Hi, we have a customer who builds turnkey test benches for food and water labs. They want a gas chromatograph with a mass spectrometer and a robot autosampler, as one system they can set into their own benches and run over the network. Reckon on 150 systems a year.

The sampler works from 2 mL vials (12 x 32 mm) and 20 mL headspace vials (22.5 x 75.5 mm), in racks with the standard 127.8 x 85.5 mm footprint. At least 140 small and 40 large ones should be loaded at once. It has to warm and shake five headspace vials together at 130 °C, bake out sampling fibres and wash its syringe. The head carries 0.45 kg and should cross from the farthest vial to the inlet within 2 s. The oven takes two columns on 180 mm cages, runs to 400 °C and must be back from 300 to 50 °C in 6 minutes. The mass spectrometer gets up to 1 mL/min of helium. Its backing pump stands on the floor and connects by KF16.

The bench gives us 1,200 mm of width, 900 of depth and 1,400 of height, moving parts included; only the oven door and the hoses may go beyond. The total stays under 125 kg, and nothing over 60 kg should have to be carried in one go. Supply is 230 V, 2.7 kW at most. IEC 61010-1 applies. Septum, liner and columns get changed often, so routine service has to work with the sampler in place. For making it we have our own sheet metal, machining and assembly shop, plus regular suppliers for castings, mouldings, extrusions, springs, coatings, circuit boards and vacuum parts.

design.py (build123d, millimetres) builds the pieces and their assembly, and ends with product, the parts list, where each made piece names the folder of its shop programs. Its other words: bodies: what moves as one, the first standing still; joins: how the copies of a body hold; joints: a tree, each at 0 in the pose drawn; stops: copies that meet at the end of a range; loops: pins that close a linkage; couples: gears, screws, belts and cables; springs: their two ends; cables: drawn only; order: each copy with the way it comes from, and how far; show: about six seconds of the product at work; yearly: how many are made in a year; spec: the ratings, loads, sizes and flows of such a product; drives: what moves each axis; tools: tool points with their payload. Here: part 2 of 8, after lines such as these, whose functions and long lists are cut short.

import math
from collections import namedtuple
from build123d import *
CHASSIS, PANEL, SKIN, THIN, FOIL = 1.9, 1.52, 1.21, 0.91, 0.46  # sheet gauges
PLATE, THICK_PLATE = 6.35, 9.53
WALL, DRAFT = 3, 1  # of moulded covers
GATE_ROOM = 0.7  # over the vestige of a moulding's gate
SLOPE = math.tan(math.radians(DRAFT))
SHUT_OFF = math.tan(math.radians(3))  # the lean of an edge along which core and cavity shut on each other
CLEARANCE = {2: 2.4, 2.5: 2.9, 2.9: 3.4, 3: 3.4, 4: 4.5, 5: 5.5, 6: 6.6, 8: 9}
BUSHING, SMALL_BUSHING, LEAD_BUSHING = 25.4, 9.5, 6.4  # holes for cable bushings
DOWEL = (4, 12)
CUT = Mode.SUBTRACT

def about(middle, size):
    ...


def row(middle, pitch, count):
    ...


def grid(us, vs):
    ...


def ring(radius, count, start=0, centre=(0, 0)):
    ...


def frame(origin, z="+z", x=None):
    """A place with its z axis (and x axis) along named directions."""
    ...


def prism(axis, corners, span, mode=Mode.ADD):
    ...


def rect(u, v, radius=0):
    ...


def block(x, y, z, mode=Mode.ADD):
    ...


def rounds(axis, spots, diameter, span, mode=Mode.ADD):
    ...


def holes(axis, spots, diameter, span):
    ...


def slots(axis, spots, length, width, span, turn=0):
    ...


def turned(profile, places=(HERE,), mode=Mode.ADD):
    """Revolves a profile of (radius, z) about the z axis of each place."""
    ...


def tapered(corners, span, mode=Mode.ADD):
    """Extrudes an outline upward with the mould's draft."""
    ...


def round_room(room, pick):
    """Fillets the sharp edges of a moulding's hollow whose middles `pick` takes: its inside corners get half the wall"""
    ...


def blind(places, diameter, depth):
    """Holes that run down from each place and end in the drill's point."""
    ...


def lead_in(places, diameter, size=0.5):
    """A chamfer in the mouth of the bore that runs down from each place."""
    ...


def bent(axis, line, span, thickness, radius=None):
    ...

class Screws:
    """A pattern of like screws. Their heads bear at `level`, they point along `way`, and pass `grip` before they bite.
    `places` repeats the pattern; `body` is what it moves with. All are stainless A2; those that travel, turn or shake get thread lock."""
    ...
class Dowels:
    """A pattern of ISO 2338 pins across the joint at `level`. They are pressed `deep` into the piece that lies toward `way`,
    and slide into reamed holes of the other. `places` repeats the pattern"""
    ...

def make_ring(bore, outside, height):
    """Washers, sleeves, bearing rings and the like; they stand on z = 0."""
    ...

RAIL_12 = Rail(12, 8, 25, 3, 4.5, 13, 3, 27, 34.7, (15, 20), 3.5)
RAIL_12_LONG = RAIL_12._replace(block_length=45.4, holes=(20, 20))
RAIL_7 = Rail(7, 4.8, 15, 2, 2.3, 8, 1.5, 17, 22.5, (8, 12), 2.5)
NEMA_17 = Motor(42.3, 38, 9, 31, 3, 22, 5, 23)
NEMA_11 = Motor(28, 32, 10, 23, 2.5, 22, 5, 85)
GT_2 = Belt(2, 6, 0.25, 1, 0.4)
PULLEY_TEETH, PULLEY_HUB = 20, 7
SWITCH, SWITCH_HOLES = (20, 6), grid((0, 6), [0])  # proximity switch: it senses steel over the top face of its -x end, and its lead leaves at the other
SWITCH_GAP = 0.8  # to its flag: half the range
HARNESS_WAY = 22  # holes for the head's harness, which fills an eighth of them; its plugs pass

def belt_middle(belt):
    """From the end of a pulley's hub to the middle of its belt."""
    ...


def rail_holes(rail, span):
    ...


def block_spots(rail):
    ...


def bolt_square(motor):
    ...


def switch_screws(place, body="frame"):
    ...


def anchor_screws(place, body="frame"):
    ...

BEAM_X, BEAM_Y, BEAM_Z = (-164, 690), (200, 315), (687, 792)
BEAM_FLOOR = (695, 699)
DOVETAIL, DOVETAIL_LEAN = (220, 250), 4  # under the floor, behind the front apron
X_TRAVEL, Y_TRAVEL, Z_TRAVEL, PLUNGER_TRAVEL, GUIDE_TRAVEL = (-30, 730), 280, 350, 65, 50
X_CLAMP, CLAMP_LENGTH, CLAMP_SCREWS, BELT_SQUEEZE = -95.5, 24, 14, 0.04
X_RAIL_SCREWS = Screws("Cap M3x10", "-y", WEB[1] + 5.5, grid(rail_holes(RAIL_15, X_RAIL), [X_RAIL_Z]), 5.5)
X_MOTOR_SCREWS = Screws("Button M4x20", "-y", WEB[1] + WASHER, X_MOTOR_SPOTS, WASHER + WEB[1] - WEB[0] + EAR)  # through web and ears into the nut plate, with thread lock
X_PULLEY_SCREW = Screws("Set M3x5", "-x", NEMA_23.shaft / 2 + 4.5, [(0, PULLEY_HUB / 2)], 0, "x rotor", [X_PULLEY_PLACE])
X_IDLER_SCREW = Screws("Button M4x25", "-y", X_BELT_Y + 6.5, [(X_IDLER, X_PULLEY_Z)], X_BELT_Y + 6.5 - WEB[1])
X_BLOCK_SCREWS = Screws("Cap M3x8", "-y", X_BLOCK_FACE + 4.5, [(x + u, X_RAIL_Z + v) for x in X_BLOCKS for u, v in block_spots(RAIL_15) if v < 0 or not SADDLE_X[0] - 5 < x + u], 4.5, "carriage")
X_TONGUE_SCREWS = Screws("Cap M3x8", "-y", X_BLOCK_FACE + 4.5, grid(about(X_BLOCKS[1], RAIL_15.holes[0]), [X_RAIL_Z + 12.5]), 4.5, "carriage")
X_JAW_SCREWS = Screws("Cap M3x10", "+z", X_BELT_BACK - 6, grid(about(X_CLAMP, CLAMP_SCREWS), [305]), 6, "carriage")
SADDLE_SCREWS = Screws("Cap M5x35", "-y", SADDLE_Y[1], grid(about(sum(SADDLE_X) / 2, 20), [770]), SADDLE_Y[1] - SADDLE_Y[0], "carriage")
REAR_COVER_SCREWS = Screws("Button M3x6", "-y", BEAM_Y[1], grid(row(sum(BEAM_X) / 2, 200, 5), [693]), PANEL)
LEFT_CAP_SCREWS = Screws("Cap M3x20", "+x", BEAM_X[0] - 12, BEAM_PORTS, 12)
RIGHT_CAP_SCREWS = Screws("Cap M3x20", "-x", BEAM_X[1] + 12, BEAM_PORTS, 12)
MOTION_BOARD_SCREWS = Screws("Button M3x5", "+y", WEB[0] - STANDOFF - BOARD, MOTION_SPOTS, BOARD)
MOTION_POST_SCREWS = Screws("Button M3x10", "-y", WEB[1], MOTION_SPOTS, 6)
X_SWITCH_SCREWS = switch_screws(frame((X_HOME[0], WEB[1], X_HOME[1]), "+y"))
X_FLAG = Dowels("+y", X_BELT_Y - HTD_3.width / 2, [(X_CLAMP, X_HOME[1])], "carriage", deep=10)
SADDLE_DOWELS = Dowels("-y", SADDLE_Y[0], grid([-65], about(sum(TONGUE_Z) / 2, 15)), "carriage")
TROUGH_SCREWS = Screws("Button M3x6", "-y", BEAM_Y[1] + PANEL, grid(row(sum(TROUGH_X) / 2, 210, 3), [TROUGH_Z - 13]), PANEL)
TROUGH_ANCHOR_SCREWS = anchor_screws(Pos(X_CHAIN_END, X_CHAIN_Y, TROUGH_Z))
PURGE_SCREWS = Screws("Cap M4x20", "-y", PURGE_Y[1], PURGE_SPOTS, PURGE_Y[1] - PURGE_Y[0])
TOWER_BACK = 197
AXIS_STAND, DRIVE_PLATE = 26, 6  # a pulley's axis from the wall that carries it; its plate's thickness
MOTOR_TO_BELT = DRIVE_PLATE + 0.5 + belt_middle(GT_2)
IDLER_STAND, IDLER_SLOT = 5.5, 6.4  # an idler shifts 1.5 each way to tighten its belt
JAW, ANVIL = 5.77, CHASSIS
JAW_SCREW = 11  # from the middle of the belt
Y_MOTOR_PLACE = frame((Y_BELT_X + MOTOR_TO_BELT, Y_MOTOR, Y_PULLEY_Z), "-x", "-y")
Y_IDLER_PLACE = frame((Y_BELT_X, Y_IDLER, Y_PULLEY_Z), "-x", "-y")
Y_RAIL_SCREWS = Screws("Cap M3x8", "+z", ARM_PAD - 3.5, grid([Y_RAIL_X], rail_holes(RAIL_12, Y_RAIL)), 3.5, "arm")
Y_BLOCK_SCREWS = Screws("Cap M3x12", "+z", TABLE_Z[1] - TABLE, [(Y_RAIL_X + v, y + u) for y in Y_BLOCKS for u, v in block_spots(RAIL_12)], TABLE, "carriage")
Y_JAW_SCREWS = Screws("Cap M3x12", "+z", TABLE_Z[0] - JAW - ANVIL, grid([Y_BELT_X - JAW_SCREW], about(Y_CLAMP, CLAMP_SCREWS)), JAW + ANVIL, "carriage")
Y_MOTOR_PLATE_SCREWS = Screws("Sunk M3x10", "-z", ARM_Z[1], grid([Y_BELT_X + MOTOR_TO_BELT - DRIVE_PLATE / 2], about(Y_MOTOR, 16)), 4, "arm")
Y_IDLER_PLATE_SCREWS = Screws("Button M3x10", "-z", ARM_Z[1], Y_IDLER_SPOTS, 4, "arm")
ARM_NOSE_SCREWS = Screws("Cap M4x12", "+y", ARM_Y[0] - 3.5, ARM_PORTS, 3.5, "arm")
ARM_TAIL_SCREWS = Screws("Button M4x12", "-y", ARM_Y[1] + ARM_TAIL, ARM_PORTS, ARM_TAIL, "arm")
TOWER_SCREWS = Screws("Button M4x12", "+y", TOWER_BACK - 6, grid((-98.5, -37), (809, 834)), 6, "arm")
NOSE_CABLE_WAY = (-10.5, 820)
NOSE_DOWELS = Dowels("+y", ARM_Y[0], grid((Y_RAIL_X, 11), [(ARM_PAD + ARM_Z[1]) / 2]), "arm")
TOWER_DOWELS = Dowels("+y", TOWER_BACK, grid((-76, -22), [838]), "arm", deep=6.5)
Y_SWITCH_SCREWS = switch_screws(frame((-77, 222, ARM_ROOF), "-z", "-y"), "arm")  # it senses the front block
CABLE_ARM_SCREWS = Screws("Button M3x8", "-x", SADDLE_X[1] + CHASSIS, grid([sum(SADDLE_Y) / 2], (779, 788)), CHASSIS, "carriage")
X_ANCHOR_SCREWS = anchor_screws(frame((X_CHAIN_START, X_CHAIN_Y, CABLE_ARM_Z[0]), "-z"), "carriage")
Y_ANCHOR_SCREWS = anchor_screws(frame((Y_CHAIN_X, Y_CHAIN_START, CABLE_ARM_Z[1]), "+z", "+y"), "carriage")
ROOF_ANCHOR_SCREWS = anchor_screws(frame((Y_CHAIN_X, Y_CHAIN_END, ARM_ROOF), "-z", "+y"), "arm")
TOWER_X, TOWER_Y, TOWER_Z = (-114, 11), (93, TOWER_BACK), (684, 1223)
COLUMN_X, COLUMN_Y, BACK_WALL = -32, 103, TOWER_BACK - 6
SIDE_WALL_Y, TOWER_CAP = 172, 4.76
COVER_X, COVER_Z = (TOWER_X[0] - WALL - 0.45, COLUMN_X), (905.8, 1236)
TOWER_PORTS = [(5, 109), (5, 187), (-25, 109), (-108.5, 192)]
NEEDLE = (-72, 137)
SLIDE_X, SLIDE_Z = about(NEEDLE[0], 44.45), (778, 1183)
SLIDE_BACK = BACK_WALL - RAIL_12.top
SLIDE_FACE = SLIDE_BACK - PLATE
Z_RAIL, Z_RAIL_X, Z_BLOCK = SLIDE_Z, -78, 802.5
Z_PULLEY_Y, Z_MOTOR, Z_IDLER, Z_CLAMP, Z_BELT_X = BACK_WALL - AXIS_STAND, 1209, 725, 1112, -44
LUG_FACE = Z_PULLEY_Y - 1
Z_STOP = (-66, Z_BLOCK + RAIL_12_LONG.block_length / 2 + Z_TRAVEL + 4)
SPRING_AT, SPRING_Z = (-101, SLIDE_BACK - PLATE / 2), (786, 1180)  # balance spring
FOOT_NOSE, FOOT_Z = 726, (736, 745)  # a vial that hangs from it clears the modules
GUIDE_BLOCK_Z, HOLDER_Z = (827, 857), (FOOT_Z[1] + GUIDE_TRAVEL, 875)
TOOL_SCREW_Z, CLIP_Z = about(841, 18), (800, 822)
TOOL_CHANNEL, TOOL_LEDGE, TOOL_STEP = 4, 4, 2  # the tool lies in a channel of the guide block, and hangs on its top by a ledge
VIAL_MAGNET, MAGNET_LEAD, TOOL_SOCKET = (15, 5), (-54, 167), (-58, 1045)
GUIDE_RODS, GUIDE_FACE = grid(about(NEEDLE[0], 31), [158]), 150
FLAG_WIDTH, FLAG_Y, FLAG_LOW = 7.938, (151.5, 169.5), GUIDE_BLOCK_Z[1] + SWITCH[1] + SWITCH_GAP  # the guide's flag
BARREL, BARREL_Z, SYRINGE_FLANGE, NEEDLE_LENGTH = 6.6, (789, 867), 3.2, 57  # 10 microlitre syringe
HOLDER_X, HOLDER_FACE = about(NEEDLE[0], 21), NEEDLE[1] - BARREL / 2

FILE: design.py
BUTTON_Z, PLUNGER_CARRIAGE_Z, PLUNGER_BLOCK = 880, (HOLDER_Z[1], 912), 892
PLUNGER_RAIL, LEAD_SCREW = (878, 973), (NEEDLE[0], 153)
PLUNGER_PLATE_Z = (PLUNGER_CARRIAGE_Z[1] + PLUNGER_TRAVEL, PLUNGER_CARRIAGE_Z[1] + PLUNGER_TRAVEL + DRIVE_PLATE)
TOWER_SLITS, TOWER_SLIT = grid([176], (704, 923)), (20, 2.4)  # in the right wall
TOWER_SLIT_FIELDS = [((TOWER_X[1] - WALL, TOWER_X[1]), about(y, TOWER_SLIT[1] + 2), about(z, TOWER_SLIT[0] + 2)) for y, z in TOWER_SLITS]
COLUMN_CABLE_WAYS, CABLE_GRIP = [(140, 1150), (127, 960)], (-9, 1211)
Z_HOME, SLIDE_ANCHOR = (-89, 1168), (-83, 1075)
Z_MOTOR_X = Z_BELT_X - MOTOR_TO_BELT + PULLEY_HUB  # its pulley is turned round, which leaves room for the brake

Z_MOTOR_PLACE = frame((Z_MOTOR_X, Z_PULLEY_Y, Z_MOTOR), "+x", "-z")
Z_IDLER_PLACE = frame((Z_BELT_X, Z_PULLEY_Y, Z_IDLER), "-x", "+z")
Z_JAW_PLACE = frame((Z_BELT_X, LUG_FACE, Z_CLAMP), "-y", "+z")
ON_SHAFT = Pos(0, 0, DRIVE_PLATE + 0.5)
PULLEY_PLACES = [Y_MOTOR_PLACE * ON_SHAFT, frame((Z_BELT_X + belt_middle(GT_2), Z_PULLEY_Y, Z_MOTOR), "-x", "-z")]
PLUNGER_MOTOR_PLACE = frame((*LEAD_SCREW, PLUNGER_PLATE_Z[1]), "-z", "-y")
DRIVE_MOTOR_SCREWS = [Screws("Button M3x10", "-z", DRIVE_PLATE, bolt_square(NEMA_17), DRIVE_PLATE, "arm", [place]) for place in (Y_MOTOR_PLACE, Z_MOTOR_PLACE)]
PULLEY_SCREWS = [Screws("Set M3x5", "-x", NEMA_17.shaft / 2 + 4.5, [(0, PULLEY_HUB / 2)], 0, body, [place]) for body, place in zip(("y rotor", "z rotor"), PULLEY_PLACES)]
IDLER_SCREWS = Screws("Sunk M4x12", "+z", -IDLER_STAND - DRIVE_PLATE, [(0, 0)], DRIVE_PLATE, "arm", [Y_IDLER_PLACE, Z_IDLER_PLACE])
Z_MOTOR_PLATE_SCREWS = Screws("Sunk M3x12", "-y", TOWER_BACK, grid([Z_MOTOR_X + DRIVE_PLATE / 2], about(Z_MOTOR, 16)), 6, "arm")
Z_IDLER_SPOTS = grid([Z_BELT_X + IDLER_STAND + DRIVE_PLATE / 2], about(Z_IDLER, 16))
Z_IDLER_FIELD = about(Z_IDLER_SPOTS[0][0], 6), (BACK_WALL, TOWER_BACK), about(Z_IDLER, 28)
Z_IDLER_PLATE_SCREWS = Screws("Button M3x12", "-y", TOWER_BACK, Z_IDLER_SPOTS, 6, "arm")
Z_BLOCK_SCREWS = Screws("Cap M3x6", "-y", BACK_WALL + 3, [(Z_RAIL_X + v, Z_BLOCK + u) for u, v in block_spots(RAIL_12_LONG)], 3, "arm")
Z_RAIL_SCREWS = Screws("Cap M3x8", "-y", SLIDE_BACK + 3.5, grid([Z_RAIL_X], rail_holes(RAIL_12, Z_RAIL)), 3.5, "slide")
Z_JAW_SCREWS = Screws("Cap M3x20", "+y", LUG_FACE - JAW - ANVIL, grid([Z_BELT_X - JAW_SCREW], about(Z_CLAMP, CLAMP_SCREWS)), SLIDE_FACE - LUG_FACE + JAW + ANVIL, "slide")
TOWER_TOP_SCREWS = Screws("Button M3x12", "-z", TOWER_Z[1] + TOWER_CAP, TOWER_PORTS[:3], TOWER_CAP, "arm")
TOWER_SHOE_SCREWS = Screws("Sunk M3x12", "+z", TOWER_Z[0] - TOWER_CAP, TOWER_PORTS, TOWER_CAP, "arm")
TOWER_COVER_SCREWS = Screws("Button M3x6", "+x", COVER_X[0] + 0.27, grid([179], (935, 1120)), WALL + 0.18, "arm")
COLUMN_SCREW = Screws("Button M3x6", "-x", TOWER_X[1], [(175, 1217)], WALL, "arm")  # holds the cable grip in the column
SPRING_TOP_PIN = Screws("Button M4x30", "+y", TOWER_BACK - 30, [(SPRING_AT[0], SPRING_Z[1])], 24, "arm")
SPRING_LOW_PIN = Screws("Button M3x20", "+x", SLIDE_X[0] - 13, [(SPRING_AT[1], SPRING_Z[0])], 13, "slide")
GUIDE_BLOCK_SCREWS = Screws("Sunk M3x12", "-y", SLIDE_BACK, grid([-65], TOOL_SCREW_Z), PLATE, "slide")
TOOL_SCREWS = Screws("Cap M3x20", "+y", HOLDER_FACE + TOOL_STEP, list(zip(about(NEEDLE[0], 14), TOOL_SCREW_Z)), GUIDE_FACE - HOLDER_FACE - TOOL_STEP, "slide")
CLIP_SCREWS = Screws("Thumb M3x8", "+y", HOLDER_FACE - CHASSIS, list(zip(about(NEEDLE[0], 14), about(sum(CLIP_Z) / 2, 12))), CHASSIS, "slide")
Z_SWITCH_SCREWS = switch_screws(frame((Z_HOME[0], BACK_WALL, Z_HOME[1]), "-y", "-z"), "arm")
Z_FLAG = Dowels("-y", SLIDE_BACK, [(Z_HOME[0], Z_HOME[1] + SWITCH[0] / 2)], "slide")
GUIDE_SWITCH_SCREWS = switch_screws(Pos(-80, 165.5, GUIDE_BLOCK_Z[1]), "slide")  # the flag lifts off it when the foot meets a cap
FLAG_SCREW = Screws("Set M3x4", "+y", GUIDE_RODS[0][1] - 6, [(GUIDE_RODS[0][0], FLAG_LOW + PLATE / 2)], 0, "guide")
SLIDE_ANCHOR_SCREWS = anchor_screws(frame((SLIDE_ANCHOR[0], SLIDE_FACE, SLIDE_ANCHOR[1]), "-y", "+z"), "slide")
PLUNGER_RAIL_SCREWS = Screws("Cap M2x6", "+y", SLIDE_FACE - 2.5, grid([NEEDLE[0]], rail_holes(RAIL_7, PLUNGER_RAIL)), 2.5, "slide")
PLUNGER_BLOCK_SCREWS = Screws("Cap M2x16", "+y", SLIDE_FACE - RAIL_7.top - 14, [(NEEDLE[0] + v, PLUNGER_BLOCK + u) for u, v in block_spots(RAIL_7)], 14, "plunger")
PLUNGER_PLATE_SCREWS = Screws("Sunk M3x10", "-y", SLIDE_BACK, grid(about(NEEDLE[0], 11), [sum(PLUNGER_PLATE_Z) / 2]), PLATE, "slide")
PLUNGER_MOTOR_SCREWS = Screws("Cap M2.5x6", "+z", PLUNGER_PLATE_Z[1] - 3, [(LEAD_SCREW[0] + u, LEAD_SCREW[1] + v) for u, v in bolt_square(NEMA_11)], 3, "slide")


def tower_section():
    """A back wall, and a closed column at the right that stiffens it and carries the cables."""
    (left, right), (front, back), inner = TOWER_X, TOWER_Y, COLUMN_X + WALL
    outside = [(left, back, 2), (left, SIDE_WALL_Y), (left + 3.5, SIDE_WALL_Y), (left + 3.5, 187, 1), (-103, 187, 1), (-103, BACK_WALL, 1), (COLUMN_X, BACK_WALL, 0.5), (COLUMN_X, front), (inner, front, 1),
               (inner, COLUMN_Y, 1), (right, COLUMN_Y, 4), (right, back, 2)]
    column = [(inner, 113, 1), (-21, 113, 2), (-21, COLUMN_Y + WALL, 1), (1, COLUMN_Y + WALL, 1), (1, 113, 2), (right - WALL, 113, 1), (right - WALL, 183, 1), (1, 183, 2), (1, BACK_WALL, 1), (inner, BACK_WALL, 1)]
    return outside, column


def make_tower():
    outside, column = tower_section()
    with BuildPart() as tower:
        prism("z", outside, TOWER_Z)
        prism("z", column, TOWER_Z, CUT)
        for screws in (TOWER_SCREWS, Z_MOTOR_PLATE_SCREWS, COLUMN_SCREW):
            screws.clear()
        Z_BLOCK_SCREWS.clear(3)
        TOWER_DOWELS.slip(6)
        Z_SWITCH_SCREWS.tap(6, *Z_SWITCH_SCREWS.places)
        slots("y", Z_IDLER_SPOTS, IDLER_SLOT, CLEARANCE[3], Z_IDLER_FIELD[1], 90)
        SPRING_TOP_PIN.tap(6)
        TOWER_COVER_SCREWS.tap(3.5)
        TOWER_TOP_SCREWS.tap()
        TOWER_SHOE_SCREWS.tap()
        holes("y", [NOSE_CABLE_WAY], HARNESS_WAY, (BACK_WALL, TOWER_BACK))
        holes("x", COLUMN_CABLE_WAYS, HARNESS_WAY, (COLUMN_X, COLUMN_X + WALL))
        slots("x", TOWER_SLITS, *TOWER_SLIT, TOWER_SLIT_FIELDS[0][0], 90)
    return tower.part


def make_cable_grip():
    with BuildPart() as grip:
        block((-20, TOWER_X[1] - WALL), (170, 180), about(CABLE_GRIP[1], 22))
        holes("y", [CABLE_GRIP], 16, (170, 180))
        COLUMN_SCREW.tap()
    return grip.part


def make_tower_cap():
    with BuildPart() as cap:
        prism("z", [(COLUMN_X, COLUMN_Y), (TOWER_X[1], COLUMN_Y, 4), (TOWER_X[1], TOWER_BACK, 2), (COLUMN_X, TOWER_BACK)], (TOWER_Z[1], TOWER_Z[1] + TOWER_CAP))
        TOWER_TOP_SCREWS.clear()
    return cap.part


def make_tower_shoe():
    (left, right), front = TOWER_X, TOWER_Y[0]
    with BuildPart() as shoe:
        prism("z", [(left, TOWER_BACK, 2), (left, 108, 4), (-99, 108, 4), (-99, 160, 4), (-110, 168, 3), (-110, 183, 3), (-101, BACK_WALL - 2, 3), (-46, BACK_WALL - 2, 3), (-46, front, 2), (COLUMN_X + WALL, front, 1), (COLUMN_X + WALL, COLUMN_Y, 1),
                    (right, COLUMN_Y, 4), (right, TOWER_BACK, 2)], (TOWER_Z[0] - TOWER_CAP, TOWER_Z[0]))
        TOWER_SHOE_SCREWS.clear()
    return shoe.part


def tower_cover_hem(y):
    """The lower edge falls toward the rear for the mould's shut-off"""
    return COVER_Z[0] - (y - TOWER_Y[0]) * SHUT_OFF


def tower_cover_skin(inset=0):
    """It is drawn from the mould toward the front."""
    left, right, front, top = COVER_X[0] + inset, COVER_X[1] - inset, TOWER_Y[0] + inset, COVER_Z[1] - inset
    low, lean = tower_cover_hem(TOWER_BACK) - inset, (TOWER_BACK - front) * SLOPE
    with BuildPart() as skin:
        prism("z", [(left, TOWER_BACK), (left + lean, front, 6 - inset), (right - lean, front), (right, TOWER_BACK)], (low, top))
        prism("x", [(TOWER_BACK, low), (front, tower_cover_hem(front) - inset), (front, top - lean, 4.5 - inset), (TOWER_BACK, top)], COVER_X, Mode.INTERSECT)
        if inset:
            round_room(skin, lambda p: p.Y < TOWER_BACK - 1 and p.Z > COVER_Z[0])
    return skin.part


def tower_cover_window():
    """The open side, which the column closes."""
    front, head = TOWER_Y[0] + WALL, TOWER_Z[1] + 2.5
    return [(front, tower_cover_hem(front)), (TOWER_BACK, tower_cover_hem(TOWER_BACK)), (TOWER_BACK, head), (front, head - (TOWER_BACK - front) * SHUT_OFF)]


def make_tower_cover(drilled=True):
    outside, inside = tower_cover_skin(), tower_cover_skin(WALL)
    with BuildPart() as cover:
        add(outside)
        add(inside, mode=CUT)
        prism("x", tower_cover_window(), (COLUMN_X - 8, COLUMN_X), CUT)
        if drilled:
            holes("x", [(head.position.Y, head.position.Z) for head in TOWER_COVER_SCREWS.heads], CLEARANCE[3], (COVER_X[0], TOWER_X[0]))
    return cover.part


def make_slide():
    with BuildPart() as slide:
        block(SLIDE_X, (SLIDE_FACE, SLIDE_BACK), SLIDE_Z)
        for screws in (Z_RAIL_SCREWS, Z_JAW_SCREWS, PLUNGER_RAIL_SCREWS):
            screws.tap(PLATE)
        holes("y", [Z_STOP], 3, (SLIDE_FACE, SLIDE_BACK))
        holes("y", [TOOL_SOCKET], 8, (SLIDE_FACE, SLIDE_BACK))
        SLIDE_ANCHOR_SCREWS.tap(PLATE, *SLIDE_ANCHOR_SCREWS.places)
        Z_FLAG.press(PLATE)
        GUIDE_BLOCK_SCREWS.clear()
        PLUNGER_PLATE_SCREWS.clear()
        SPRING_LOW_PIN.tap()
    return slide.part


def make_belt_lug():
    with BuildPart() as lug:
        block(about(Z_BELT_X - JAW_SCREW, 10), (LUG_FACE, SLIDE_FACE), about(Z_CLAMP, CLAMP_LENGTH))
        Z_JAW_SCREWS.clear()
    return lug.part


def make_stud_buffer():
    with BuildPart() as buffer:
        turned([(0, -6), (1.5, -6), (1.5, 0), (4, 0), (4, 8), (0, 8)])
    return buffer.part


def make_guide_block():
    (left, right), (low, top), channel, front = SLIDE_X, GUIDE_BLOCK_Z, about(NEEDLE[0], HOLDER_X[1] - HOLDER_X[0] + 0.06), GUIDE_FACE - TOOL_CHANNEL
    with BuildPart() as guide:
        prism("z", rect(SLIDE_X, (front, SLIDE_FACE), 1), GUIDE_BLOCK_Z)
        block(channel, (front, GUIDE_FACE), GUIDE_BLOCK_Z, CUT)
        chamfer(guide.edges().filter_by(Axis.Z).group_by(Axis.Y)[0].sort_by(Axis.X)[1:3], 0.3)  # lead-in
        holes("z", GUIDE_RODS, 7, GUIDE_BLOCK_Z)  # the bushes are pressed in flush with each face
        lead_in([frame((*spot, z), way) for spot in GUIDE_RODS for z, way in ((low, "-z"), (top, "+z"))], 7, 0.3)
        holes("z", [MAGNET_LEAD], 3.5, GUIDE_BLOCK_Z)
        TOOL_SCREWS.tap()
        GUIDE_BLOCK_SCREWS.tap()
        GUIDE_SWITCH_SCREWS.tap(0, *GUIDE_SWITCH_SCREWS.places)
    return guide.part


def make_syringe_holder():
    """The liquid tool. A heated headspace tool or a fibre holder takes the same seat and screws, and plugs into the slide's socket."""
    with BuildPart() as holder:
        block(HOLDER_X, (HOLDER_FACE, GUIDE_FACE), HOLDER_Z)
        block(about(NEEDLE[0], 15), (GUIDE_FACE, GUIDE_FACE + TOOL_LEDGE), (GUIDE_BLOCK_Z[1], HOLDER_Z[1]))
        block(about(NEEDLE[0], BARREL + 0.1), (HOLDER_FACE, HOLDER_FACE + BARREL + 0.1), HOLDER_Z, CUT)
        block(HOLDER_X, (HOLDER_FACE, NEEDLE[1] + 6.2), (BARREL_Z[1], BARREL_Z[1] + SYRINGE_FLANGE + 0.1), CUT)
        block(HOLDER_X, (HOLDER_FACE, HOLDER_FACE + TOOL_STEP), GUIDE_BLOCK_Z, CUT)
        TOOL_SCREWS.clear()
        CLIP_SCREWS.tap()
    return holder.part


def make_syringe_clip():
    """With it off, syringe and plunger come straight out to the front."""
    with BuildPart() as clip:
        prism("y", rect(about(NEEDLE[0], 23), CLIP_Z, 2), (HOLDER_FACE - CHASSIS, HOLDER_FACE))
        CLIP_SCREWS.clear()
    return clip.part


def make_syringe():
    low, top = BARREL_Z
    with BuildPart() as syringe:
        turned([(0.1, low - NEEDLE_LENGTH), (0.36, low - NEEDLE_LENGTH + 1), (0.36, low), (BARREL / 2, low), (BARREL / 2, top), (6, top), (6, top + SYRINGE_FLANGE), (0.55, top + SYRINGE_FLANGE), (0.55, low + 3), (0.1, low + 3)])
    return syringe.part


def make_syringe_plunger():
    with BuildPart() as plunger:
        turned([(0, BARREL_Z[0] + 3.1), (0.5, BARREL_Z[0] + 3.1), (0.5, BUTTON_Z), (4, BUTTON_Z), (4, BUTTON_Z + SYRINGE_FLANGE), (0, BUTTON_Z + SYRINGE_FLANGE)])
    return plunger.part


def make_plunger_carriage():
    across, front = about(NEEDLE[0], 20), NEEDLE[1] - 5
    with BuildPart() as carriage:
        block(across, (front, SLIDE_FACE - RAIL_7.top), PLUNGER_CARRIAGE_Z)
        block(across, (front, NEEDLE[1] + 4), (BUTTON_Z, BUTTON_Z + SYRINGE_FLANGE + 0.05), CUT)  # catch for the plunger's button
        block(about(NEEDLE[0], 3.3), (front, NEEDLE[1] + 4), (PLUNGER_CARRIAGE_Z[0], BUTTON_Z), CUT)
        PLUNGER_BLOCK_SCREWS.clear(18)
        holes("z", [LEAD_SCREW], 5.6, PLUNGER_CARRIAGE_Z)
        holes("z", [LEAD_SCREW], 8.5, (PLUNGER_CARRIAGE_Z[1] - 10, PLUNGER_CARRIAGE_Z[1]))
    return carriage.part


def make_plunger_motor_plate():
    with BuildPart() as plate:
        prism("z", rect(about(NEEDLE[0], 32), (LEAD_SCREW[1] - 16, SLIDE_FACE), 1), PLUNGER_PLATE_Z)
        holes("z", [LEAD_SCREW], 6.6, PLUNGER_PLATE_Z)
        holes("z", [LEAD_SCREW], NEMA_11.pilot + 0.1, (PLUNGER_PLATE_Z[1] - 2.2, PLUNGER_PLATE_Z[1]))
        PLUNGER_MOTOR_SCREWS.clear(3)
        PLUNGER_PLATE_SCREWS.tap()
    return plate.part


def make_guide_foot():
    (x, y), seat = NEEDLE, FOOT_NOSE + VIAL_MAGNET[1]
    with BuildPart() as foot:
        prism("z", [(x - 9, y - 9, 8), (x + 9, y - 9, 8), (x + 9, 152, 5), (x + 21, 152, 4), (x + 21, 164, 4), (x - 21, 164, 4), (x - 21, 152, 4), (x - 9, 152, 5)], FOOT_Z)
        rounds("z", [NEEDLE], 17, (FOOT_NOSE, FOOT_Z[0]))  # it reaches through the agitator's lid
        holes("z", GUIDE_RODS, 3.98, FOOT_Z)
        holes("z", [NEEDLE], VIAL_MAGNET[0] + 0.1, (FOOT_NOSE, seat))
        slots("z", [(x, y - 4)], 21, 7.6, (seat, FOOT_Z[1]), 90)  # room for the barrel, and the needle's way out to the front
        block(about(x, 3.3), (y, 164), (FOOT_Z[1] - 3, FOOT_Z[1]), CUT)  # for the magnet's lead
    return foot.part


def make_vial_magnet():
    """It holds a steel cap without power, and lets go while its coil is pulsed. Its bore guides the needle."""
    r, high = VIAL_MAGNET[0] / 2, VIAL_MAGNET[1]
    with BuildPart() as magnet:
        turned([(0.5, 0), (r, 0), (r, high), (1.5, high), (0.5, high - 2)])
    return magnet.part


def make_guide_rod():
    groove = GUIDE_BLOCK_Z[1] - FOOT_Z[0]  # for a DIN 6799 clip 3.2
    top = groove + 14
    with BuildPart() as rod:
        turned([(0, 0), (1.6, 0), (2, 0.4), (2, groove), (1.6, groove), (1.6, groove + 0.65), (2, groove + 0.65), (2, top - 0.4), (1.6, top), (0, top)])
    return rod.part


def make_guide_flag():
    """It covers the guide switch's whole face, and is set to its gap on the left rod."""
    (x, y), span = GUIDE_RODS[0], (FLAG_LOW, FLAG_LOW + PLATE)
    with BuildPart() as flag:
        block(about(x, FLAG_WIDTH), FLAG_Y, span)
        holes("z", [(x, y)], 4.02, span)
        holes("y", [(x, sum(span) / 2)], 3, (FLAG_Y[0], y))
    return flag.part


def make_e_clip():
    with BuildPart() as clip:
        turned(rect((1.6, 3.5), (0, 0.6)))
        block((0, 4), about(0, 2.7), (0, 0.6), CUT)
    return clip.part


def make_guide_spring():
    return make_ring(5.2, 6.2, GUIDE_BLOCK_Z[0] - FOOT_Z[1])


def make_balance_spring():
    """It pulls 6 to 28 N against the slide's 12 N; the motor's brake holds 47 N. Its loops hang behind the heads of two screws."""
    return make_ring(9.6, 12, SPRING_Z[1] - SPRING_Z[0] - 3.5)


# ================================================================ SAMPLER: clamps, legs and modules
CLAMP_WIDTH, CLAMP_Y, CLAMP_Z = 30, (219, 274), (672, BEAM_Z[0])
CLAMP_FRONT, CLAMP_SCREW_Z = 208, 680
LEG_SECTION, LEG_Y, LEG_FOOT = (28.58, 60.33), 245, 433
LEG_X = (-9.5, 614)
HANGER = THICK_PLATE
TRAY_X, TRAY_WIDTH, TRAY_Y, TRAY_Z, TRAY_FLOOR, TRAY_TAIL = (433, 606), 140, (-118, 149), (557, 573), 563, 187
RACK, RACK_TOP, RACK_Y = (127.8, 85.5), 585, row(sum(TRAY_Y) / 2, 85.7, 3)  # ANSI/SLAS 1 footprint
SMALL_POCKETS, LARGE_POCKETS = (row(0, 13.6, 9), row(0, 13.6, 6)), (row(0, 24.8, 5), row(0, 28.2, 3))
SMALL_VIAL, LARGE_VIAL, WASH_VIAL = (11.6, 32), (22.5, 75.5), (22.5, 46)
SMALL_SEAT, LARGE_SEAT, RACK_WALL, CUP_WALL = 571, 565, 2, 1.6
SMALL_RACK, LARGE_RACK = (SMALL_POCKETS, 11.9, SMALL_SEAT), (LARGE_POCKETS, 22.8, LARGE_SEAT)
AGITATOR, AGITATOR_WIDTH = (232, 130), 120
CONDITIONER_X, WASH_X = -44, -96
POST_FRONT, POST_REAR = about(LEG_Y, LEG_SECTION[1])

TRAY_HANGER_X = [x + side * (TRAY_WIDTH - HANGER) / 2 for x in TRAY_X for side in (-1, 1)]
AGITATOR_HANGER_X = about(AGITATOR[0], AGITATOR_WIDTH - HANGER)
LEFT_HANGERS = [Pos(x) for x in (AGITATOR_HANGER_X[0], *TRAY_HANGER_X[::2])]
RIGHT_HANGERS = [Pos(x) for x in (AGITATOR_HANGER_X[1], *TRAY_HANGER_X[1::2])]
LEGS = [Pos(x) for x in LEG_X]
POSTS = [Pos(CONDITIONER_X), Pos(WASH_X)]
BESIDE = (CLAMP_WIDTH + HANGER) / 2
CLAMPS = [*LEGS, *POSTS, *(place * Pos(BESIDE) for place in LEFT_HANGERS), *(place * Pos(-BESIDE) for place in RIGHT_HANGERS)]
TRAYS = [Pos(x) for x in TRAY_X]

CLAMP_SCREW = Screws("Cap M5x14", "+y", CLAMP_FRONT + 4.5, [(0, CLAMP_SCREW_Z)], CLAMP_Y[0] - CLAMP_FRONT - 4.5, places=CLAMPS)
LEG_TOP_SCREWS = Screws("Cap M5x20", "-z", CLAMP_Z[0] + 9, grid([0], (241, 265)), 9, places=LEGS + POSTS)
LEG_FOOT_SCREWS = Screws("Sunk M5x20", "+z", LEG_FOOT - 10, grid([0], about(LEG_Y, 36)), 10, places=LEGS)
HANGER_SPOTS = grid((226, 253), [CLAMP_SCREW_Z - 1])
HANGER_HEAD = [(260, 670, 4), (260, CLAMP_Z[1])]
LEFT_HANGER_SCREWS = Screws("Button M4x16", "+x", -HANGER / 2, HANGER_SPOTS, HANGER, places=LEFT_HANGERS)
RIGHT_HANGER_SCREWS = Screws("Button M4x16", "-x", HANGER / 2, HANGER_SPOTS, HANGER, places=RIGHT_HANGERS)
CLAMP_PINS, DOWEL_SLOT = [(232.5, 683), (246.5, 675.5)], (5, DOWEL[0] + 0.04)

LEFT_HANGER_DOWELS, RIGHT_HANGER_DOWELS = Dowels("+x", HANGER / 2, CLAMP_PINS, places=LEFT_HANGERS), Dowels("-x", -HANGER / 2, CLAMP_PINS, places=RIGHT_HANGERS)
TRAY_SPOTS, TRAY_PINS = (grid(about(170, pitch), [sum(TRAY_Z) / 2 + 1]) for pitch in (8.5, 23))
TRAY_DOWELS = [Dowels(way, side * (TRAY_WIDTH / 2 - HANGER), TRAY_PINS, places=TRAYS) for way, side in (("+x", -1), ("-x", 1))]
TRAY_SCREWS = [Screws("Button M4x20", way, side * TRAY_WIDTH / 2, TRAY_SPOTS, HANGER, places=TRAYS) for way, side in (("+x", -1), ("-x", 1))]
TRAY_SIDE_CATCHES, TRAY_FRONT_CATCH, TRAY_CATCH_Z = (-69, 8, 88), 6, 570
CATCH_LEAF, CATCH_REACH, TRAY_NOSE = 0.3, 3, 5
RACK_CATCHES = [frame((TRAY_FRONT_CATCH, RACK_Y[0] - RACK[1] / 2 - CATCH_REACH + 0.25, TRAY_CATCH_Z), "+z", "+y"),
                *(frame((RACK[0] / 2 + CATCH_REACH - 0.25, y, TRAY_CATCH_Z), "+z", "-x") for y in TRAY_SIDE_CATCHES)]
RACK_CATCH_SCREWS = Screws("Cap M2x6", "-z", TRAY_CATCH_Z + CATCH_LEAF, [(place.position.X, place.position.Y) for place in RACK_CATCHES], CATCH_LEAF, places=TRAYS)
TEACH_PINS = Dowels("-z", TRAY_Z[1], [(-49, TRAY_Y[0])], places=TRAYS, deep=9)  # the guide's foot finds each tray on its pin


def make_clamp():
    """The fixed jaw of a dovetail clamp; it is a length of one extrusion."""
    (front, rear), (low, top) = CLAMP_Y, CLAMP_Z
    lean = DOVETAIL_LEAN * 6 / (BEAM_FLOOR[0] - top - 0.3)
    with BuildPart() as clamp:
        prism("x", [(front, low), (rear, low, 1), (rear, top, 1), (258, top, 1), (258, top + 6.3, 1), (DOVETAIL[1] - lean, top + 6.3), (DOVETAIL[1], top + 0.3), (front, top + 0.3)], about(0, CLAMP_WIDTH))
        CLAMP_SCREW.tap()
        LEG_TOP_SCREWS.clear(6.4)
        LEFT_HANGER_SCREWS.tap(on=Pos(-BESIDE))
        RIGHT_HANGER_SCREWS.tap(on=Pos(BESIDE))
        LEFT_HANGER_DOWELS.press(on=Pos(-BESIDE))
        RIGHT_HANGER_DOWELS.press(on=Pos(BESIDE))
    return clamp.part


def make_clamp_jaw():
    """Its heel bears on the clamp, and its lip is drawn against the dovetail."""
    (low, top), heel = CLAMP_Z, CLAMP_Y[0]
    lean = DOVETAIL_LEAN * 6 / (BEAM_FLOOR[0] - top - 0.3)
    with BuildPart() as jaw:
        prism("x", [(CLAMP_FRONT, low, 1), (heel, low), (heel, low + 2), (heel - 0.6, low + 2.6), (heel - 0.6, top + 0.9), (DOVETAIL[0] + lean / 10, top + 0.9), (DOVETAIL[0] + lean, top + 6.3), (CLAMP_FRONT, top + 6.3, 1)], about(0, CLAMP_WIDTH))
        CLAMP_SCREW.clear(4.5)
    return jaw.part


def post(bottom):
    block(about(0, LEG_SECTION[0]), (POST_FRONT, POST_REAR), (bottom, CLAMP_Z[0]))
    LEG_TOP_SCREWS.tap()


def make_leg():
    with BuildPart() as leg:
        post(LEG_FOOT)
        LEG_FOOT_SCREWS.tap()
    return leg.part


def dowel_seats(pins):
    """In a hanger: a reamed hole, and a short slot that points at it, so that both dowels of a pair go in"""
    (y0, z0), (y1, z1) = pins
    holes("x", pins[:1], DOWEL[0] + 0.02, about(0, HANGER))
    slots("x", pins[1:], *DOWEL_SLOT, about(0, HANGER), math.degrees(math.atan2(z1 - z0, y1 - y0)))


def make_tray_hanger():
    with BuildPart() as hanger:
        prism("x", [(205, CLAMP_Z[1]), (205, 622, 40), (176, 578, 20), (TRAY_Y[1] + 5, 575), (TRAY_Y[1] + 5, TRAY_Z[0] + 1), (190, TRAY_Z[0] + 1, 8), (203, 597, 15), (244, 614, 10), (244, 656, 10), *HANGER_HEAD], about(0, HANGER))
        holes("x", HANGER_SPOTS + TRAY_SPOTS, CLEARANCE[4], about(0, HANGER))
        dowel_seats(CLAMP_PINS)
        dowel_seats(TRAY_PINS)
    return hanger.part


def make_tray_holder():
    (front, rear), (low, top), half, tail = TRAY_Y, TRAY_Z, TRAY_WIDTH / 2, TRAY_WIDTH / 2 - HANGER
    bed = (-RACK[0] / 2 - 0.3, RACK[0] / 2 + GATE_ROOM), about(sum(TRAY_Y) / 2, RACK_Y[2] - RACK_Y[0] + RACK[1] + 0.6)
    with BuildPart() as holder:
        prism("z", [(-half, front - TRAY_NOSE, 2), (-42, front - TRAY_NOSE, 1), (-42, front, 3.2), (half, front, 2), (half, rear), (tail, rear, 4.8), (tail, TRAY_TAIL, 3), (-tail, TRAY_TAIL, 3), (-tail, rear, 4.8), (-half, rear)], TRAY_Z)
        prism("z", rect(*bed, 3.2), (TRAY_FLOOR, top), CUT)
        for y in RACK_Y:
            prism("z", rect(about(0, 104), about(y, 66), 8), (low, TRAY_FLOOR), CUT)
        slots("z", [(36, front)], 22, 6.6, (TRAY_FLOOR - 3, top), 90)  # drain notch
        block(about(TRAY_FRONT_CATCH, 11), (front, bed[1][0]), (TRAY_CATCH_Z, top), CUT)  # notches for the rack catches
        for y in TRAY_SIDE_CATCHES:
            block(about(0, TRAY_WIDTH), about(y, 10), (TRAY_CATCH_Z, top), CUT)
        for screws, dowels in zip(TRAY_SCREWS, TRAY_DOWELS):
            screws.tap()
            dowels.press()
        RACK_CATCH_SCREWS.tap()
        TEACH_PINS.press()
    return holder.part


def make_rack_catch():
    """About its screw; its lip presses the rack, which lies toward +x."""
    with BuildPart() as catch:
        bent("y", [(-2.2, 0), (CATCH_REACH, 0), (CATCH_REACH, 2), (CATCH_REACH - 0.6, 3.2)], about(0, 9), CATCH_LEAF)
        holes("z", [(0, 0)], CLEARANCE[2], (0, CATCH_LEAF))
    return catch.part


def rack_skin(pockets, bore, seat):
    """The rack stands on z = 0."""
    high, floor = RACK_TOP - TRAY_FLOOR, seat - TRAY_FLOOR
    with BuildPart() as skin:
        tapered(rect(about(0, RACK[0]), about(0, RACK[1]), 3.2), (0, high))
        turned([(0, floor), (bore / 2, floor), (bore / 2 + (high - floor) * SLOPE, high), (0, high)], [Pos(*spot) for spot in grid(*pockets)], CUT)
    return skin.part


def make_rack(pockets, bore, seat):
    """Cups with a drain each hang from the top, inside a skirt."""
    roof, floor, cup = RACK_TOP - TRAY_FLOOR - RACK_WALL, seat - TRAY_FLOOR - RACK_WALL, bore / 2 + CUP_WALL
    skin = rack_skin(pockets, bore, seat)
    with BuildPart() as hollow:
        tapered(rect(about(0, RACK[0] - 2 * RACK_WALL), about(0, RACK[1] - 2 * RACK_WALL), 1.2), (0, roof))
        turned([(0, floor), (cup, floor), (cup + (roof - floor) * SLOPE, roof), (0, roof)], [Pos(*spot) for spot in grid(*pockets)], CUT)
    with BuildPart() as rack:
        add(skin)
        add(hollow.part, mode=CUT)
        holes("z", grid(*pockets), 5, (floor, floor + RACK_WALL))
    return rack.part


def make_small_rack():
    return make_rack(*SMALL_RACK)


def make_large_rack():
    return make_rack(*LARGE_RACK)


def make_vial(size, neck):
    (across, high), n = size, neck / 2
    r, shoulder = across / 2, high - 0.62 * neck - 2
    with BuildPart() as vial:
        turned([(0, 0), (r - 0.6, 0), (r, 0.6), (r, shoulder - 2), (n, shoulder), (n, high - 1), (n - 1.3, high - 1), (n - 1.3, shoulder - 1), (r - 1, shoulder - 3), (r - 1, 1), (0, 1)])
    return vial.part


def make_vial_cap(neck, high):
    """Its top is z = 0; the pre-slit septum lies in the middle."""
    n = neck / 2
    with BuildPart() as cap:
        turned([(0.45, -0.5), (0.5 * n, -0.5), (0.5 * n, 0), (n + 0.7, 0), (n + 1.2, -0.5), (n + 1.2, -high), (n, -high), (n, -1), (0.45, -1)])
    return cap.part


def neck_thread(neck, top, male):
    return [{"male": male, "d": neck, "pitch": 1.5, "from": [0, 0, top - 1], "to": [0, 0, top - 5.5]}]


def small_place(column, line):
    return Pos(TRAY_X[0] + SMALL_POCKETS[0][column], RACK_Y[line // 6] + SMALL_POCKETS[1][line % 6], SMALL_SEAT)


def large_place(column, line):
    return Pos(TRAY_X[1] + LARGE_POCKETS[0][column], RACK_Y[line // 3] + LARGE_POCKETS[1][line % 3], LARGE_SEAT)


AMBER_SEATS, CLEAR_SEATS = [(2, 2), (2, 4), (2, 8)], [(2, 10), *((column, 15) for column in range(1, 7))]
LARGE_SEATS = [(0, 5), *((column, 8) for column in range(5))]


# ---------------------------------------------------------------- agitator
THROW = 2
AGITATOR_BASE_Y, AGITATOR_BASE_Z, AGITATOR_TAIL = (86, 176), (500, 533), 204
JACKET, JACKET_Z, JACKET_WALL = (94, 76), (537, 639), 2
CARRIER_Z, VIAL_BLOCK_TOP = (548, 560), 630
ORBIT = Pos(*AGITATOR)  # the motor's axis
SHAKEN = ORBIT * Pos(0, -THROW)  # the crank pin, parked to the front
VIAL_NESTS = grid(row(0, 27, 3), (-18.5, 7))
ORBIT_PIN = 36
LID_HINGE, LID_Y, LID_THICK = (183, 644), (92, 192), 6
BETWEEN_HANGERS = about(0, AGITATOR_WIDTH - 2 * HANGER)
BEARING, JOURNAL, COLLAR_RING = (8, 16, 5), 7.97, 10.4  # 688: two carry the eccentric in the base, two the block on the crank pin
MAIN_SEAT = AGITATOR_BASE_Z[1] - 2 * BEARING[2]
BEARING_PLACES = [axis * Pos(0, 0, seat + k * BEARING[2]) for axis, seat in ((SHAKEN, CARRIER_Z[0]), (ORBIT, MAIN_SEAT)) for k in (0, 1)]
AGITATOR_ROOF, FLAT_MOTOR_LENGTH, TANG = MAIN_SEAT - 1.5, 21, (2.3, 3)
AGITATOR_BASE_SPOTS, BRIDGE_SPOTS = [(184, 510), (196, 523)], grid((191, 201), [LID_HINGE[1] + 7.5])
AGITATOR_SCREWS = [Screws("Button M4x16", way, side * AGITATOR_WIDTH / 2, AGITATOR_BASE_SPOTS, HANGER, places=[Pos(AGITATOR[0])]) for way, side in (("+x", -1), ("-x", 1))]
BRIDGE_SCREWS = [Screws("Button M3x16", way, side * AGITATOR_WIDTH / 2, BRIDGE_SPOTS, HANGER, places=[Pos(AGITATOR[0])]) for way, side in (("+x", -1), ("-x", 1))]
AGITATOR_MOTOR_SCREWS = Screws("Cap M3x8", "-z", AGITATOR_ROOF + 5, ring(14, 3), 5, places=[ORBIT])
WEIGHT_Z, INDEX_X = (AGITATOR_BASE_Z[1] + 2, CARRIER_Z[0] - 2), -26
INDEX_PLACE = frame((INDEX_X, 0, WEIGHT_Z[0] - SWITCH_GAP - SWITCH[1]), "+z", "-x")  # the steel counterweight passes over it; the motor's Hall steps of 7.5 degrees count on from there to the parked place
INDEX_SCREWS = switch_screws(ORBIT * INDEX_PLACE)
VIAL_BLOCK_SCREWS = Screws("Cap M4x16", "+z", CARRIER_Z[0] + 5, grid(about(0, 56), [27]), 7, "shaker", [SHAKEN])
CARTRIDGE_BORE, CARTRIDGE, VIAL_CARTRIDGES = 6.5, 6.46, grid(row(0, 13.5, 3), [26])  # heater, cut-out and sensor slide in, and set screws hold them
VIAL_CARTRIDGE_SCREWS = Screws("Set M3x4", "-y", VIAL_CARTRIDGES[0][1] + CARTRIDGE / 2 + 4, [(x, VIAL_BLOCK_TOP - 10) for x, _ in VIAL_CARTRIDGES], 0, "shaker", [SHAKEN])
JACKET_SCREWS = Screws("Button M3x10", "-y", JACKET[1] / 2, grid(about(0, 30), [sum(CARRIER_Z) / 2]), JACKET_WALL, "shaker", [SHAKEN])
LID_KNOB, LID_SWING, LEAD_WAY_Z = (13.5, 97), 85.8, 633.5


def make_agitator_hanger():
    with BuildPart() as hanger:
        prism("x", [(205, CLAMP_Z[1]), (205, 674, 10), (AGITATOR_BASE_Y[1] + 0.3, 655, 10), (AGITATOR_BASE_Y[1] + 0.3, AGITATOR_BASE_Z[0]), (250, AGITATOR_BASE_Z[0], 20), (250, 660, 10), *HANGER_HEAD], about(0, HANGER))
        holes("x", HANGER_SPOTS + AGITATOR_BASE_SPOTS, CLEARANCE[4], about(0, HANGER))
        dowel_seats(CLAMP_PINS)
        holes("x", BRIDGE_SPOTS, CLEARANCE[3], about(0, HANGER))
        holes("x", [LID_HINGE], 3.2, about(0, HANGER))
    return hanger.part


def bearing_seat(mouth, through):
    """Two bearings are bonded in against a shoulder."""
    r, deep = BEARING[1] / 2 + 0.02, 2 * BEARING[2]
    turned([(0, 0), (r, 0), (r, -deep), (6.5, -deep), (6.5, -through), (0, -through)], [mouth], CUT)
    lead_in([mouth], 2 * r)


def make_agitator_base():
    """About the motor's axis."""
    half, tail, (front, rear), end = AGITATOR_WIDTH / 2, BETWEEN_HANGERS[1], (y - AGITATOR[1] for y in AGITATOR_BASE_Y), AGITATOR_TAIL - AGITATOR[1]
    with BuildPart() as base:
        prism("z", [(-half, front, 8), (half, front, 8), (half, rear - 5), (tail, rear - 5, 5), (tail, end, 3), (-tail, end, 3), (-tail, rear - 5, 5), (-half, rear - 5)], AGITATOR_BASE_Z)
        prism("z", rect((-29, 29), (front + 6, end - 6), 9), (AGITATOR_BASE_Z[0], AGITATOR_ROOF), CUT)
        bearing_seat(Pos(0, 0, AGITATOR_BASE_Z[1]), AGITATOR_BASE_Z[1] - AGITATOR_ROOF)
        holes("z", [(0, 60)], 12, AGITATOR_BASE_Z)  # heater lead
        holes("y", [(0, 514)], 8, (end - 6, end))
        blind([Pos(ORBIT_PIN, -THROW, AGITATOR_BASE_Z[1])], 3.98, 10.5)
        AGITATOR_MOTOR_SCREWS.clear(6.5)
        prism("z", rect((INDEX_X - 17, INDEX_X + 11.5), about(0, 10), 3.2), (INDEX_PLACE.position.Z, AGITATOR_BASE_Z[1]), CUT)  # for the index switch and its lead
        INDEX_SCREWS.tap(on=INDEX_PLACE)
        for screws in AGITATOR_SCREWS:
            screws.tap(on=Pos(0, -AGITATOR[1]))
    return base.part


def make_flat_motor():
    low = AGITATOR_ROOF - FLAT_MOTOR_LENGTH
    with BuildPart() as motor:
        turned([(0, low), (21.5, low), (21.5, AGITATOR_ROOF - 5), (18, AGITATOR_ROOF - 5), (18, AGITATOR_ROOF), (6.45, AGITATOR_ROOF), (6.45, AGITATOR_ROOF + 1), (2.55, AGITATOR_ROOF + 1), (2.55, low + 2), (0, low + 2)])
        AGITATOR_MOTOR_SCREWS.tap(4.5)
    return motor.part


def make_flat_motor_shaft():
    """Its tang lies in the eccentric's slot, and passes torque only."""
    span = (MAIN_SEAT - 0.3, MAIN_SEAT + TANG[1] - 0.3)
    with BuildPart() as shaft:
        rounds("z", [(0, 0)], 5, (AGITATOR_ROOF - FLAT_MOTOR_LENGTH + 2.1, span[1]))
        for side in (-1, 1):
            block((side * TANG[0] / 2, side * 3), (-3, 3), span, CUT)
    return shaft.part


def make_eccentric():
    """About the motor's axis; the counterweight lies opposite the crank pin."""
    r, length = JOURNAL / 2, 2 * BEARING[2]
    with BuildPart() as eccentric:
        prism("z", [(-9, -10, 8), (9, -10, 8), (9, 3, 6), (24, 10, 5), (20, 27, 12), (-20, 27, 12), (-24, 10, 5), (-9, 3, 6)], WEIGHT_Z)
        turned([(0, -2), (COLLAR_RING / 2, -2), (COLLAR_RING / 2, 0), (r, 0), (r, length - 0.3), (r - 0.3, length), (0, length)], [Pos(0, -THROW, CARRIER_Z[0]), frame((0, 0, AGITATOR_BASE_Z[1]), "-z")])
        block(about(0, TANG[0] + 0.2), about(0, 10), (MAIN_SEAT, MAIN_SEAT + TANG[1]), CUT)
    return eccentric.part


def make_shaker_carrier():
    """It keeps the block's heat from the bearings."""
    with BuildPart() as carrier:
        prism("z", rect(about(0, JACKET[0] - 2 * JACKET_WALL - 0.6), (JACKET_WALL + 0.6 - JACKET[1] / 2, JACKET[1] / 2 - JACKET_WALL), 3), CARRIER_Z)
        bearing_seat(frame((0, 0, CARRIER_Z[0]), "-z"), CARRIER_Z[1] - CARRIER_Z[0])
        slots("z", [(ORBIT_PIN, 0)], 9.5, 4.1, (CARRIER_Z[0], CARRIER_Z[0] + 7))
        VIAL_BLOCK_SCREWS.clear(5)
        JACKET_SCREWS.tap()
    return carrier.part


def make_vial_block():
    with BuildPart() as vials:
        prism("z", rect(about(0, 84), (-32, 33), 4), (CARRIER_Z[1], VIAL_BLOCK_TOP))
        holes("z", VIAL_NESTS, 23, (CARRIER_Z[1] + 3, VIAL_BLOCK_TOP))
        lead_in([Pos(*spot, VIAL_BLOCK_TOP) for spot in VIAL_NESTS], 23, 0.8)
        blind([Pos(*spot, VIAL_BLOCK_TOP) for spot in VIAL_CARTRIDGES], CARTRIDGE_BORE, 42)
        VIAL_CARTRIDGE_SCREWS.tap(5.5)
        VIAL_BLOCK_SCREWS.tap()
    return vials.part


def make_agitator_jacket():
    with BuildPart() as jacket:
        prism("z", rect(about(0, JACKET[0]), about(0, JACKET[1]), 4), JACKET_Z)
        prism("z", rect(about(0, JACKET[0] - 2 * JACKET_WALL), about(0, JACKET[1] - 2 * JACKET_WALL), 2), JACKET_Z, CUT)
        JACKET_SCREWS.clear()
        holes("y", [(0, LEAD_WAY_Z)], LEAD_BUSHING, (JACKET[1] / 2 - JACKET_WALL, JACKET[1] / 2))
        holes("y", [(0, JACKET_Z[0] + 4)], 4.5, (-JACKET[1] / 2, JACKET_WALL - JACKET[1] / 2))  # a rod through it finds the counterweight, to teach the parked place
    return jacket.part


def make_agitator_lid():
    span = about(LID_HINGE[1], LID_THICK)
    with BuildPart() as lid:
        prism("z", rect(about(0, BETWEEN_HANGERS[1] * 2 - 1), LID_Y, 4), span)
        blind([frame((side, *LID_HINGE), way) for side, way in zip(BETWEEN_HANGERS, ("-x", "+x"))], 2.98, 10.5)
        holes("z", [LID_KNOB], 4, span)
        holes("z", [(u, AGITATOR[1] - THROW + v) for u, v in VIAL_NESTS], 23.8, span)
    return lid.part


def make_lid_bridge():
    """It ties the hangers, and holds the tail of the shut lid down."""
    with BuildPart() as bridge:
        block(BETWEEN_HANGERS, (LID_HINGE[0] + LID_THICK / 2, 205.05), (LID_HINGE[1] + LID_THICK / 2, LID_HINGE[1] + LID_THICK / 2 + THICK_PLATE))
        for screws in BRIDGE_SCREWS:
            screws.tap()
    return bridge.part


def make_knob(diameter, high, stud, length):
    with BuildPart() as knob:
        r = diameter / 2
        turned([(0, -length), (stud / 2, -length), (stud / 2, 0), (0.8 * r, 0), (0.8 * r, 2), (0.45 * r, 3), (0.45 * r, high - r * 1.3), (r, high - r), (r, high - 1.5), (r - 1.5, high), (0, high)])
    return knob.part


def make_dowel(diameter, length):
    r, lead = diameter / 2, diameter / 10
    with BuildPart() as dowel:
        turned([(0, 0), (r - lead, 0), (r, lead), (r, length - lead), (r - lead, length), (0, length)])
    return dowel.part


# ---------------------------------------------------------------- fibre conditioner and wash station
CONDITIONER_WIDTH, CONDITIONER_Y, CONDITIONER_Z, CONDITIONER_LID = 40, (110, POST_FRONT), (531, 632), 5
CONDITIONER_PORT, CONDITIONER_VALVE_Z, CONDITIONER_WAY = 134, 541, (0, 590)
CONDITIONER_BLOCK_Y, CONDITIONER_BLOCK_Z, CONDITIONER_PILLAR = (128, 165), (578, 618), (0, 160)
CONDITIONER_INSIDE = CONDITIONER_Z[0] + 3, CONDITIONER_Z[1] - 3
PILLARS = CONDITIONER_BLOCK_Z[0] - CONDITIONER_INSIDE[0], CONDITIONER_INSIDE[1] - CONDITIONER_BLOCK_Z[1]
CONDITIONER_CARTRIDGES = grid([0], (141.5, 150.5))
WASH_Y, WASH_Z, WASH_NESTS = (23, POST_FRONT), (589, 618), grid([0], row(90, 30, 4))
CONDITIONER_CARTRIDGE_SCREWS = Screws("Set M3x6", "-x", CARTRIDGE / 2 + 6, [(y, 600) for _, y in CONDITIONER_CARTRIDGES], 0, places=POSTS[:1])
CONDITIONER_TOP_SCREW = Screws("Sunk M4x25", "-z", CONDITIONER_Z[1] + CONDITIONER_LID, [CONDITIONER_PILLAR], CONDITIONER_LID + 3 + PILLARS[1], places=POSTS[:1])
CONDITIONER_LOW_SCREW = Screws("Sunk M4x60", "+z", CONDITIONER_Z[0] - CONDITIONER_LID, [CONDITIONER_PILLAR], CONDITIONER_LID + 3 + PILLARS[0], places=POSTS[:1])
CONDITIONER_SCREWS = Screws("Cap M5x35", "-y", POST_FRONT + 30, grid([0], (560, 615)), 30, places=POSTS[:1])
CONDITIONER_LID_SCREWS = Screws("Sunk M3x6", "-x", CONDITIONER_WIDTH / 2, grid([CONDITIONER_PORT], (CONDITIONER_Z[0] + 4.5, CONDITIONER_Z[1] - 4.5)), 3.05, places=POSTS[:1])
WASH_SCREWS = Screws("Cap M5x40", "-y", POST_FRONT + 30, grid([0], (597, 610)), 30, places=POSTS[1:])


def make_conditioner_post():
    with BuildPart() as part:
        post(545)
        CONDITIONER_SCREWS.clear(31)
        holes("y", [CONDITIONER_WAY], SMALL_BUSHING, (POST_FRONT, POST_REAR))
    return part.part


def make_conditioner_case():
    with BuildPart() as case:
        prism("z", rect(about(0, CONDITIONER_WIDTH), CONDITIONER_Y, 2), CONDITIONER_Z)
        prism("z", rect(about(0, CONDITIONER_WIDTH - 6), (CONDITIONER_Y[0] + 3, CONDITIONER_Y[1] - 6), 3.2), CONDITIONER_Z, CUT)
        CONDITIONER_SCREWS.tap(6)
        CONDITIONER_LID_SCREWS.clear()
        holes("y", [CONDITIONER_WAY], SMALL_BUSHING, (CONDITIONER_Y[1] - 6, CONDITIONER_Y[1]))
        holes("y", [(0, CONDITIONER_VALVE_Z)], 6, (CONDITIONER_Y[0], CONDITIONER_Y[0] + 3))
    return case.part
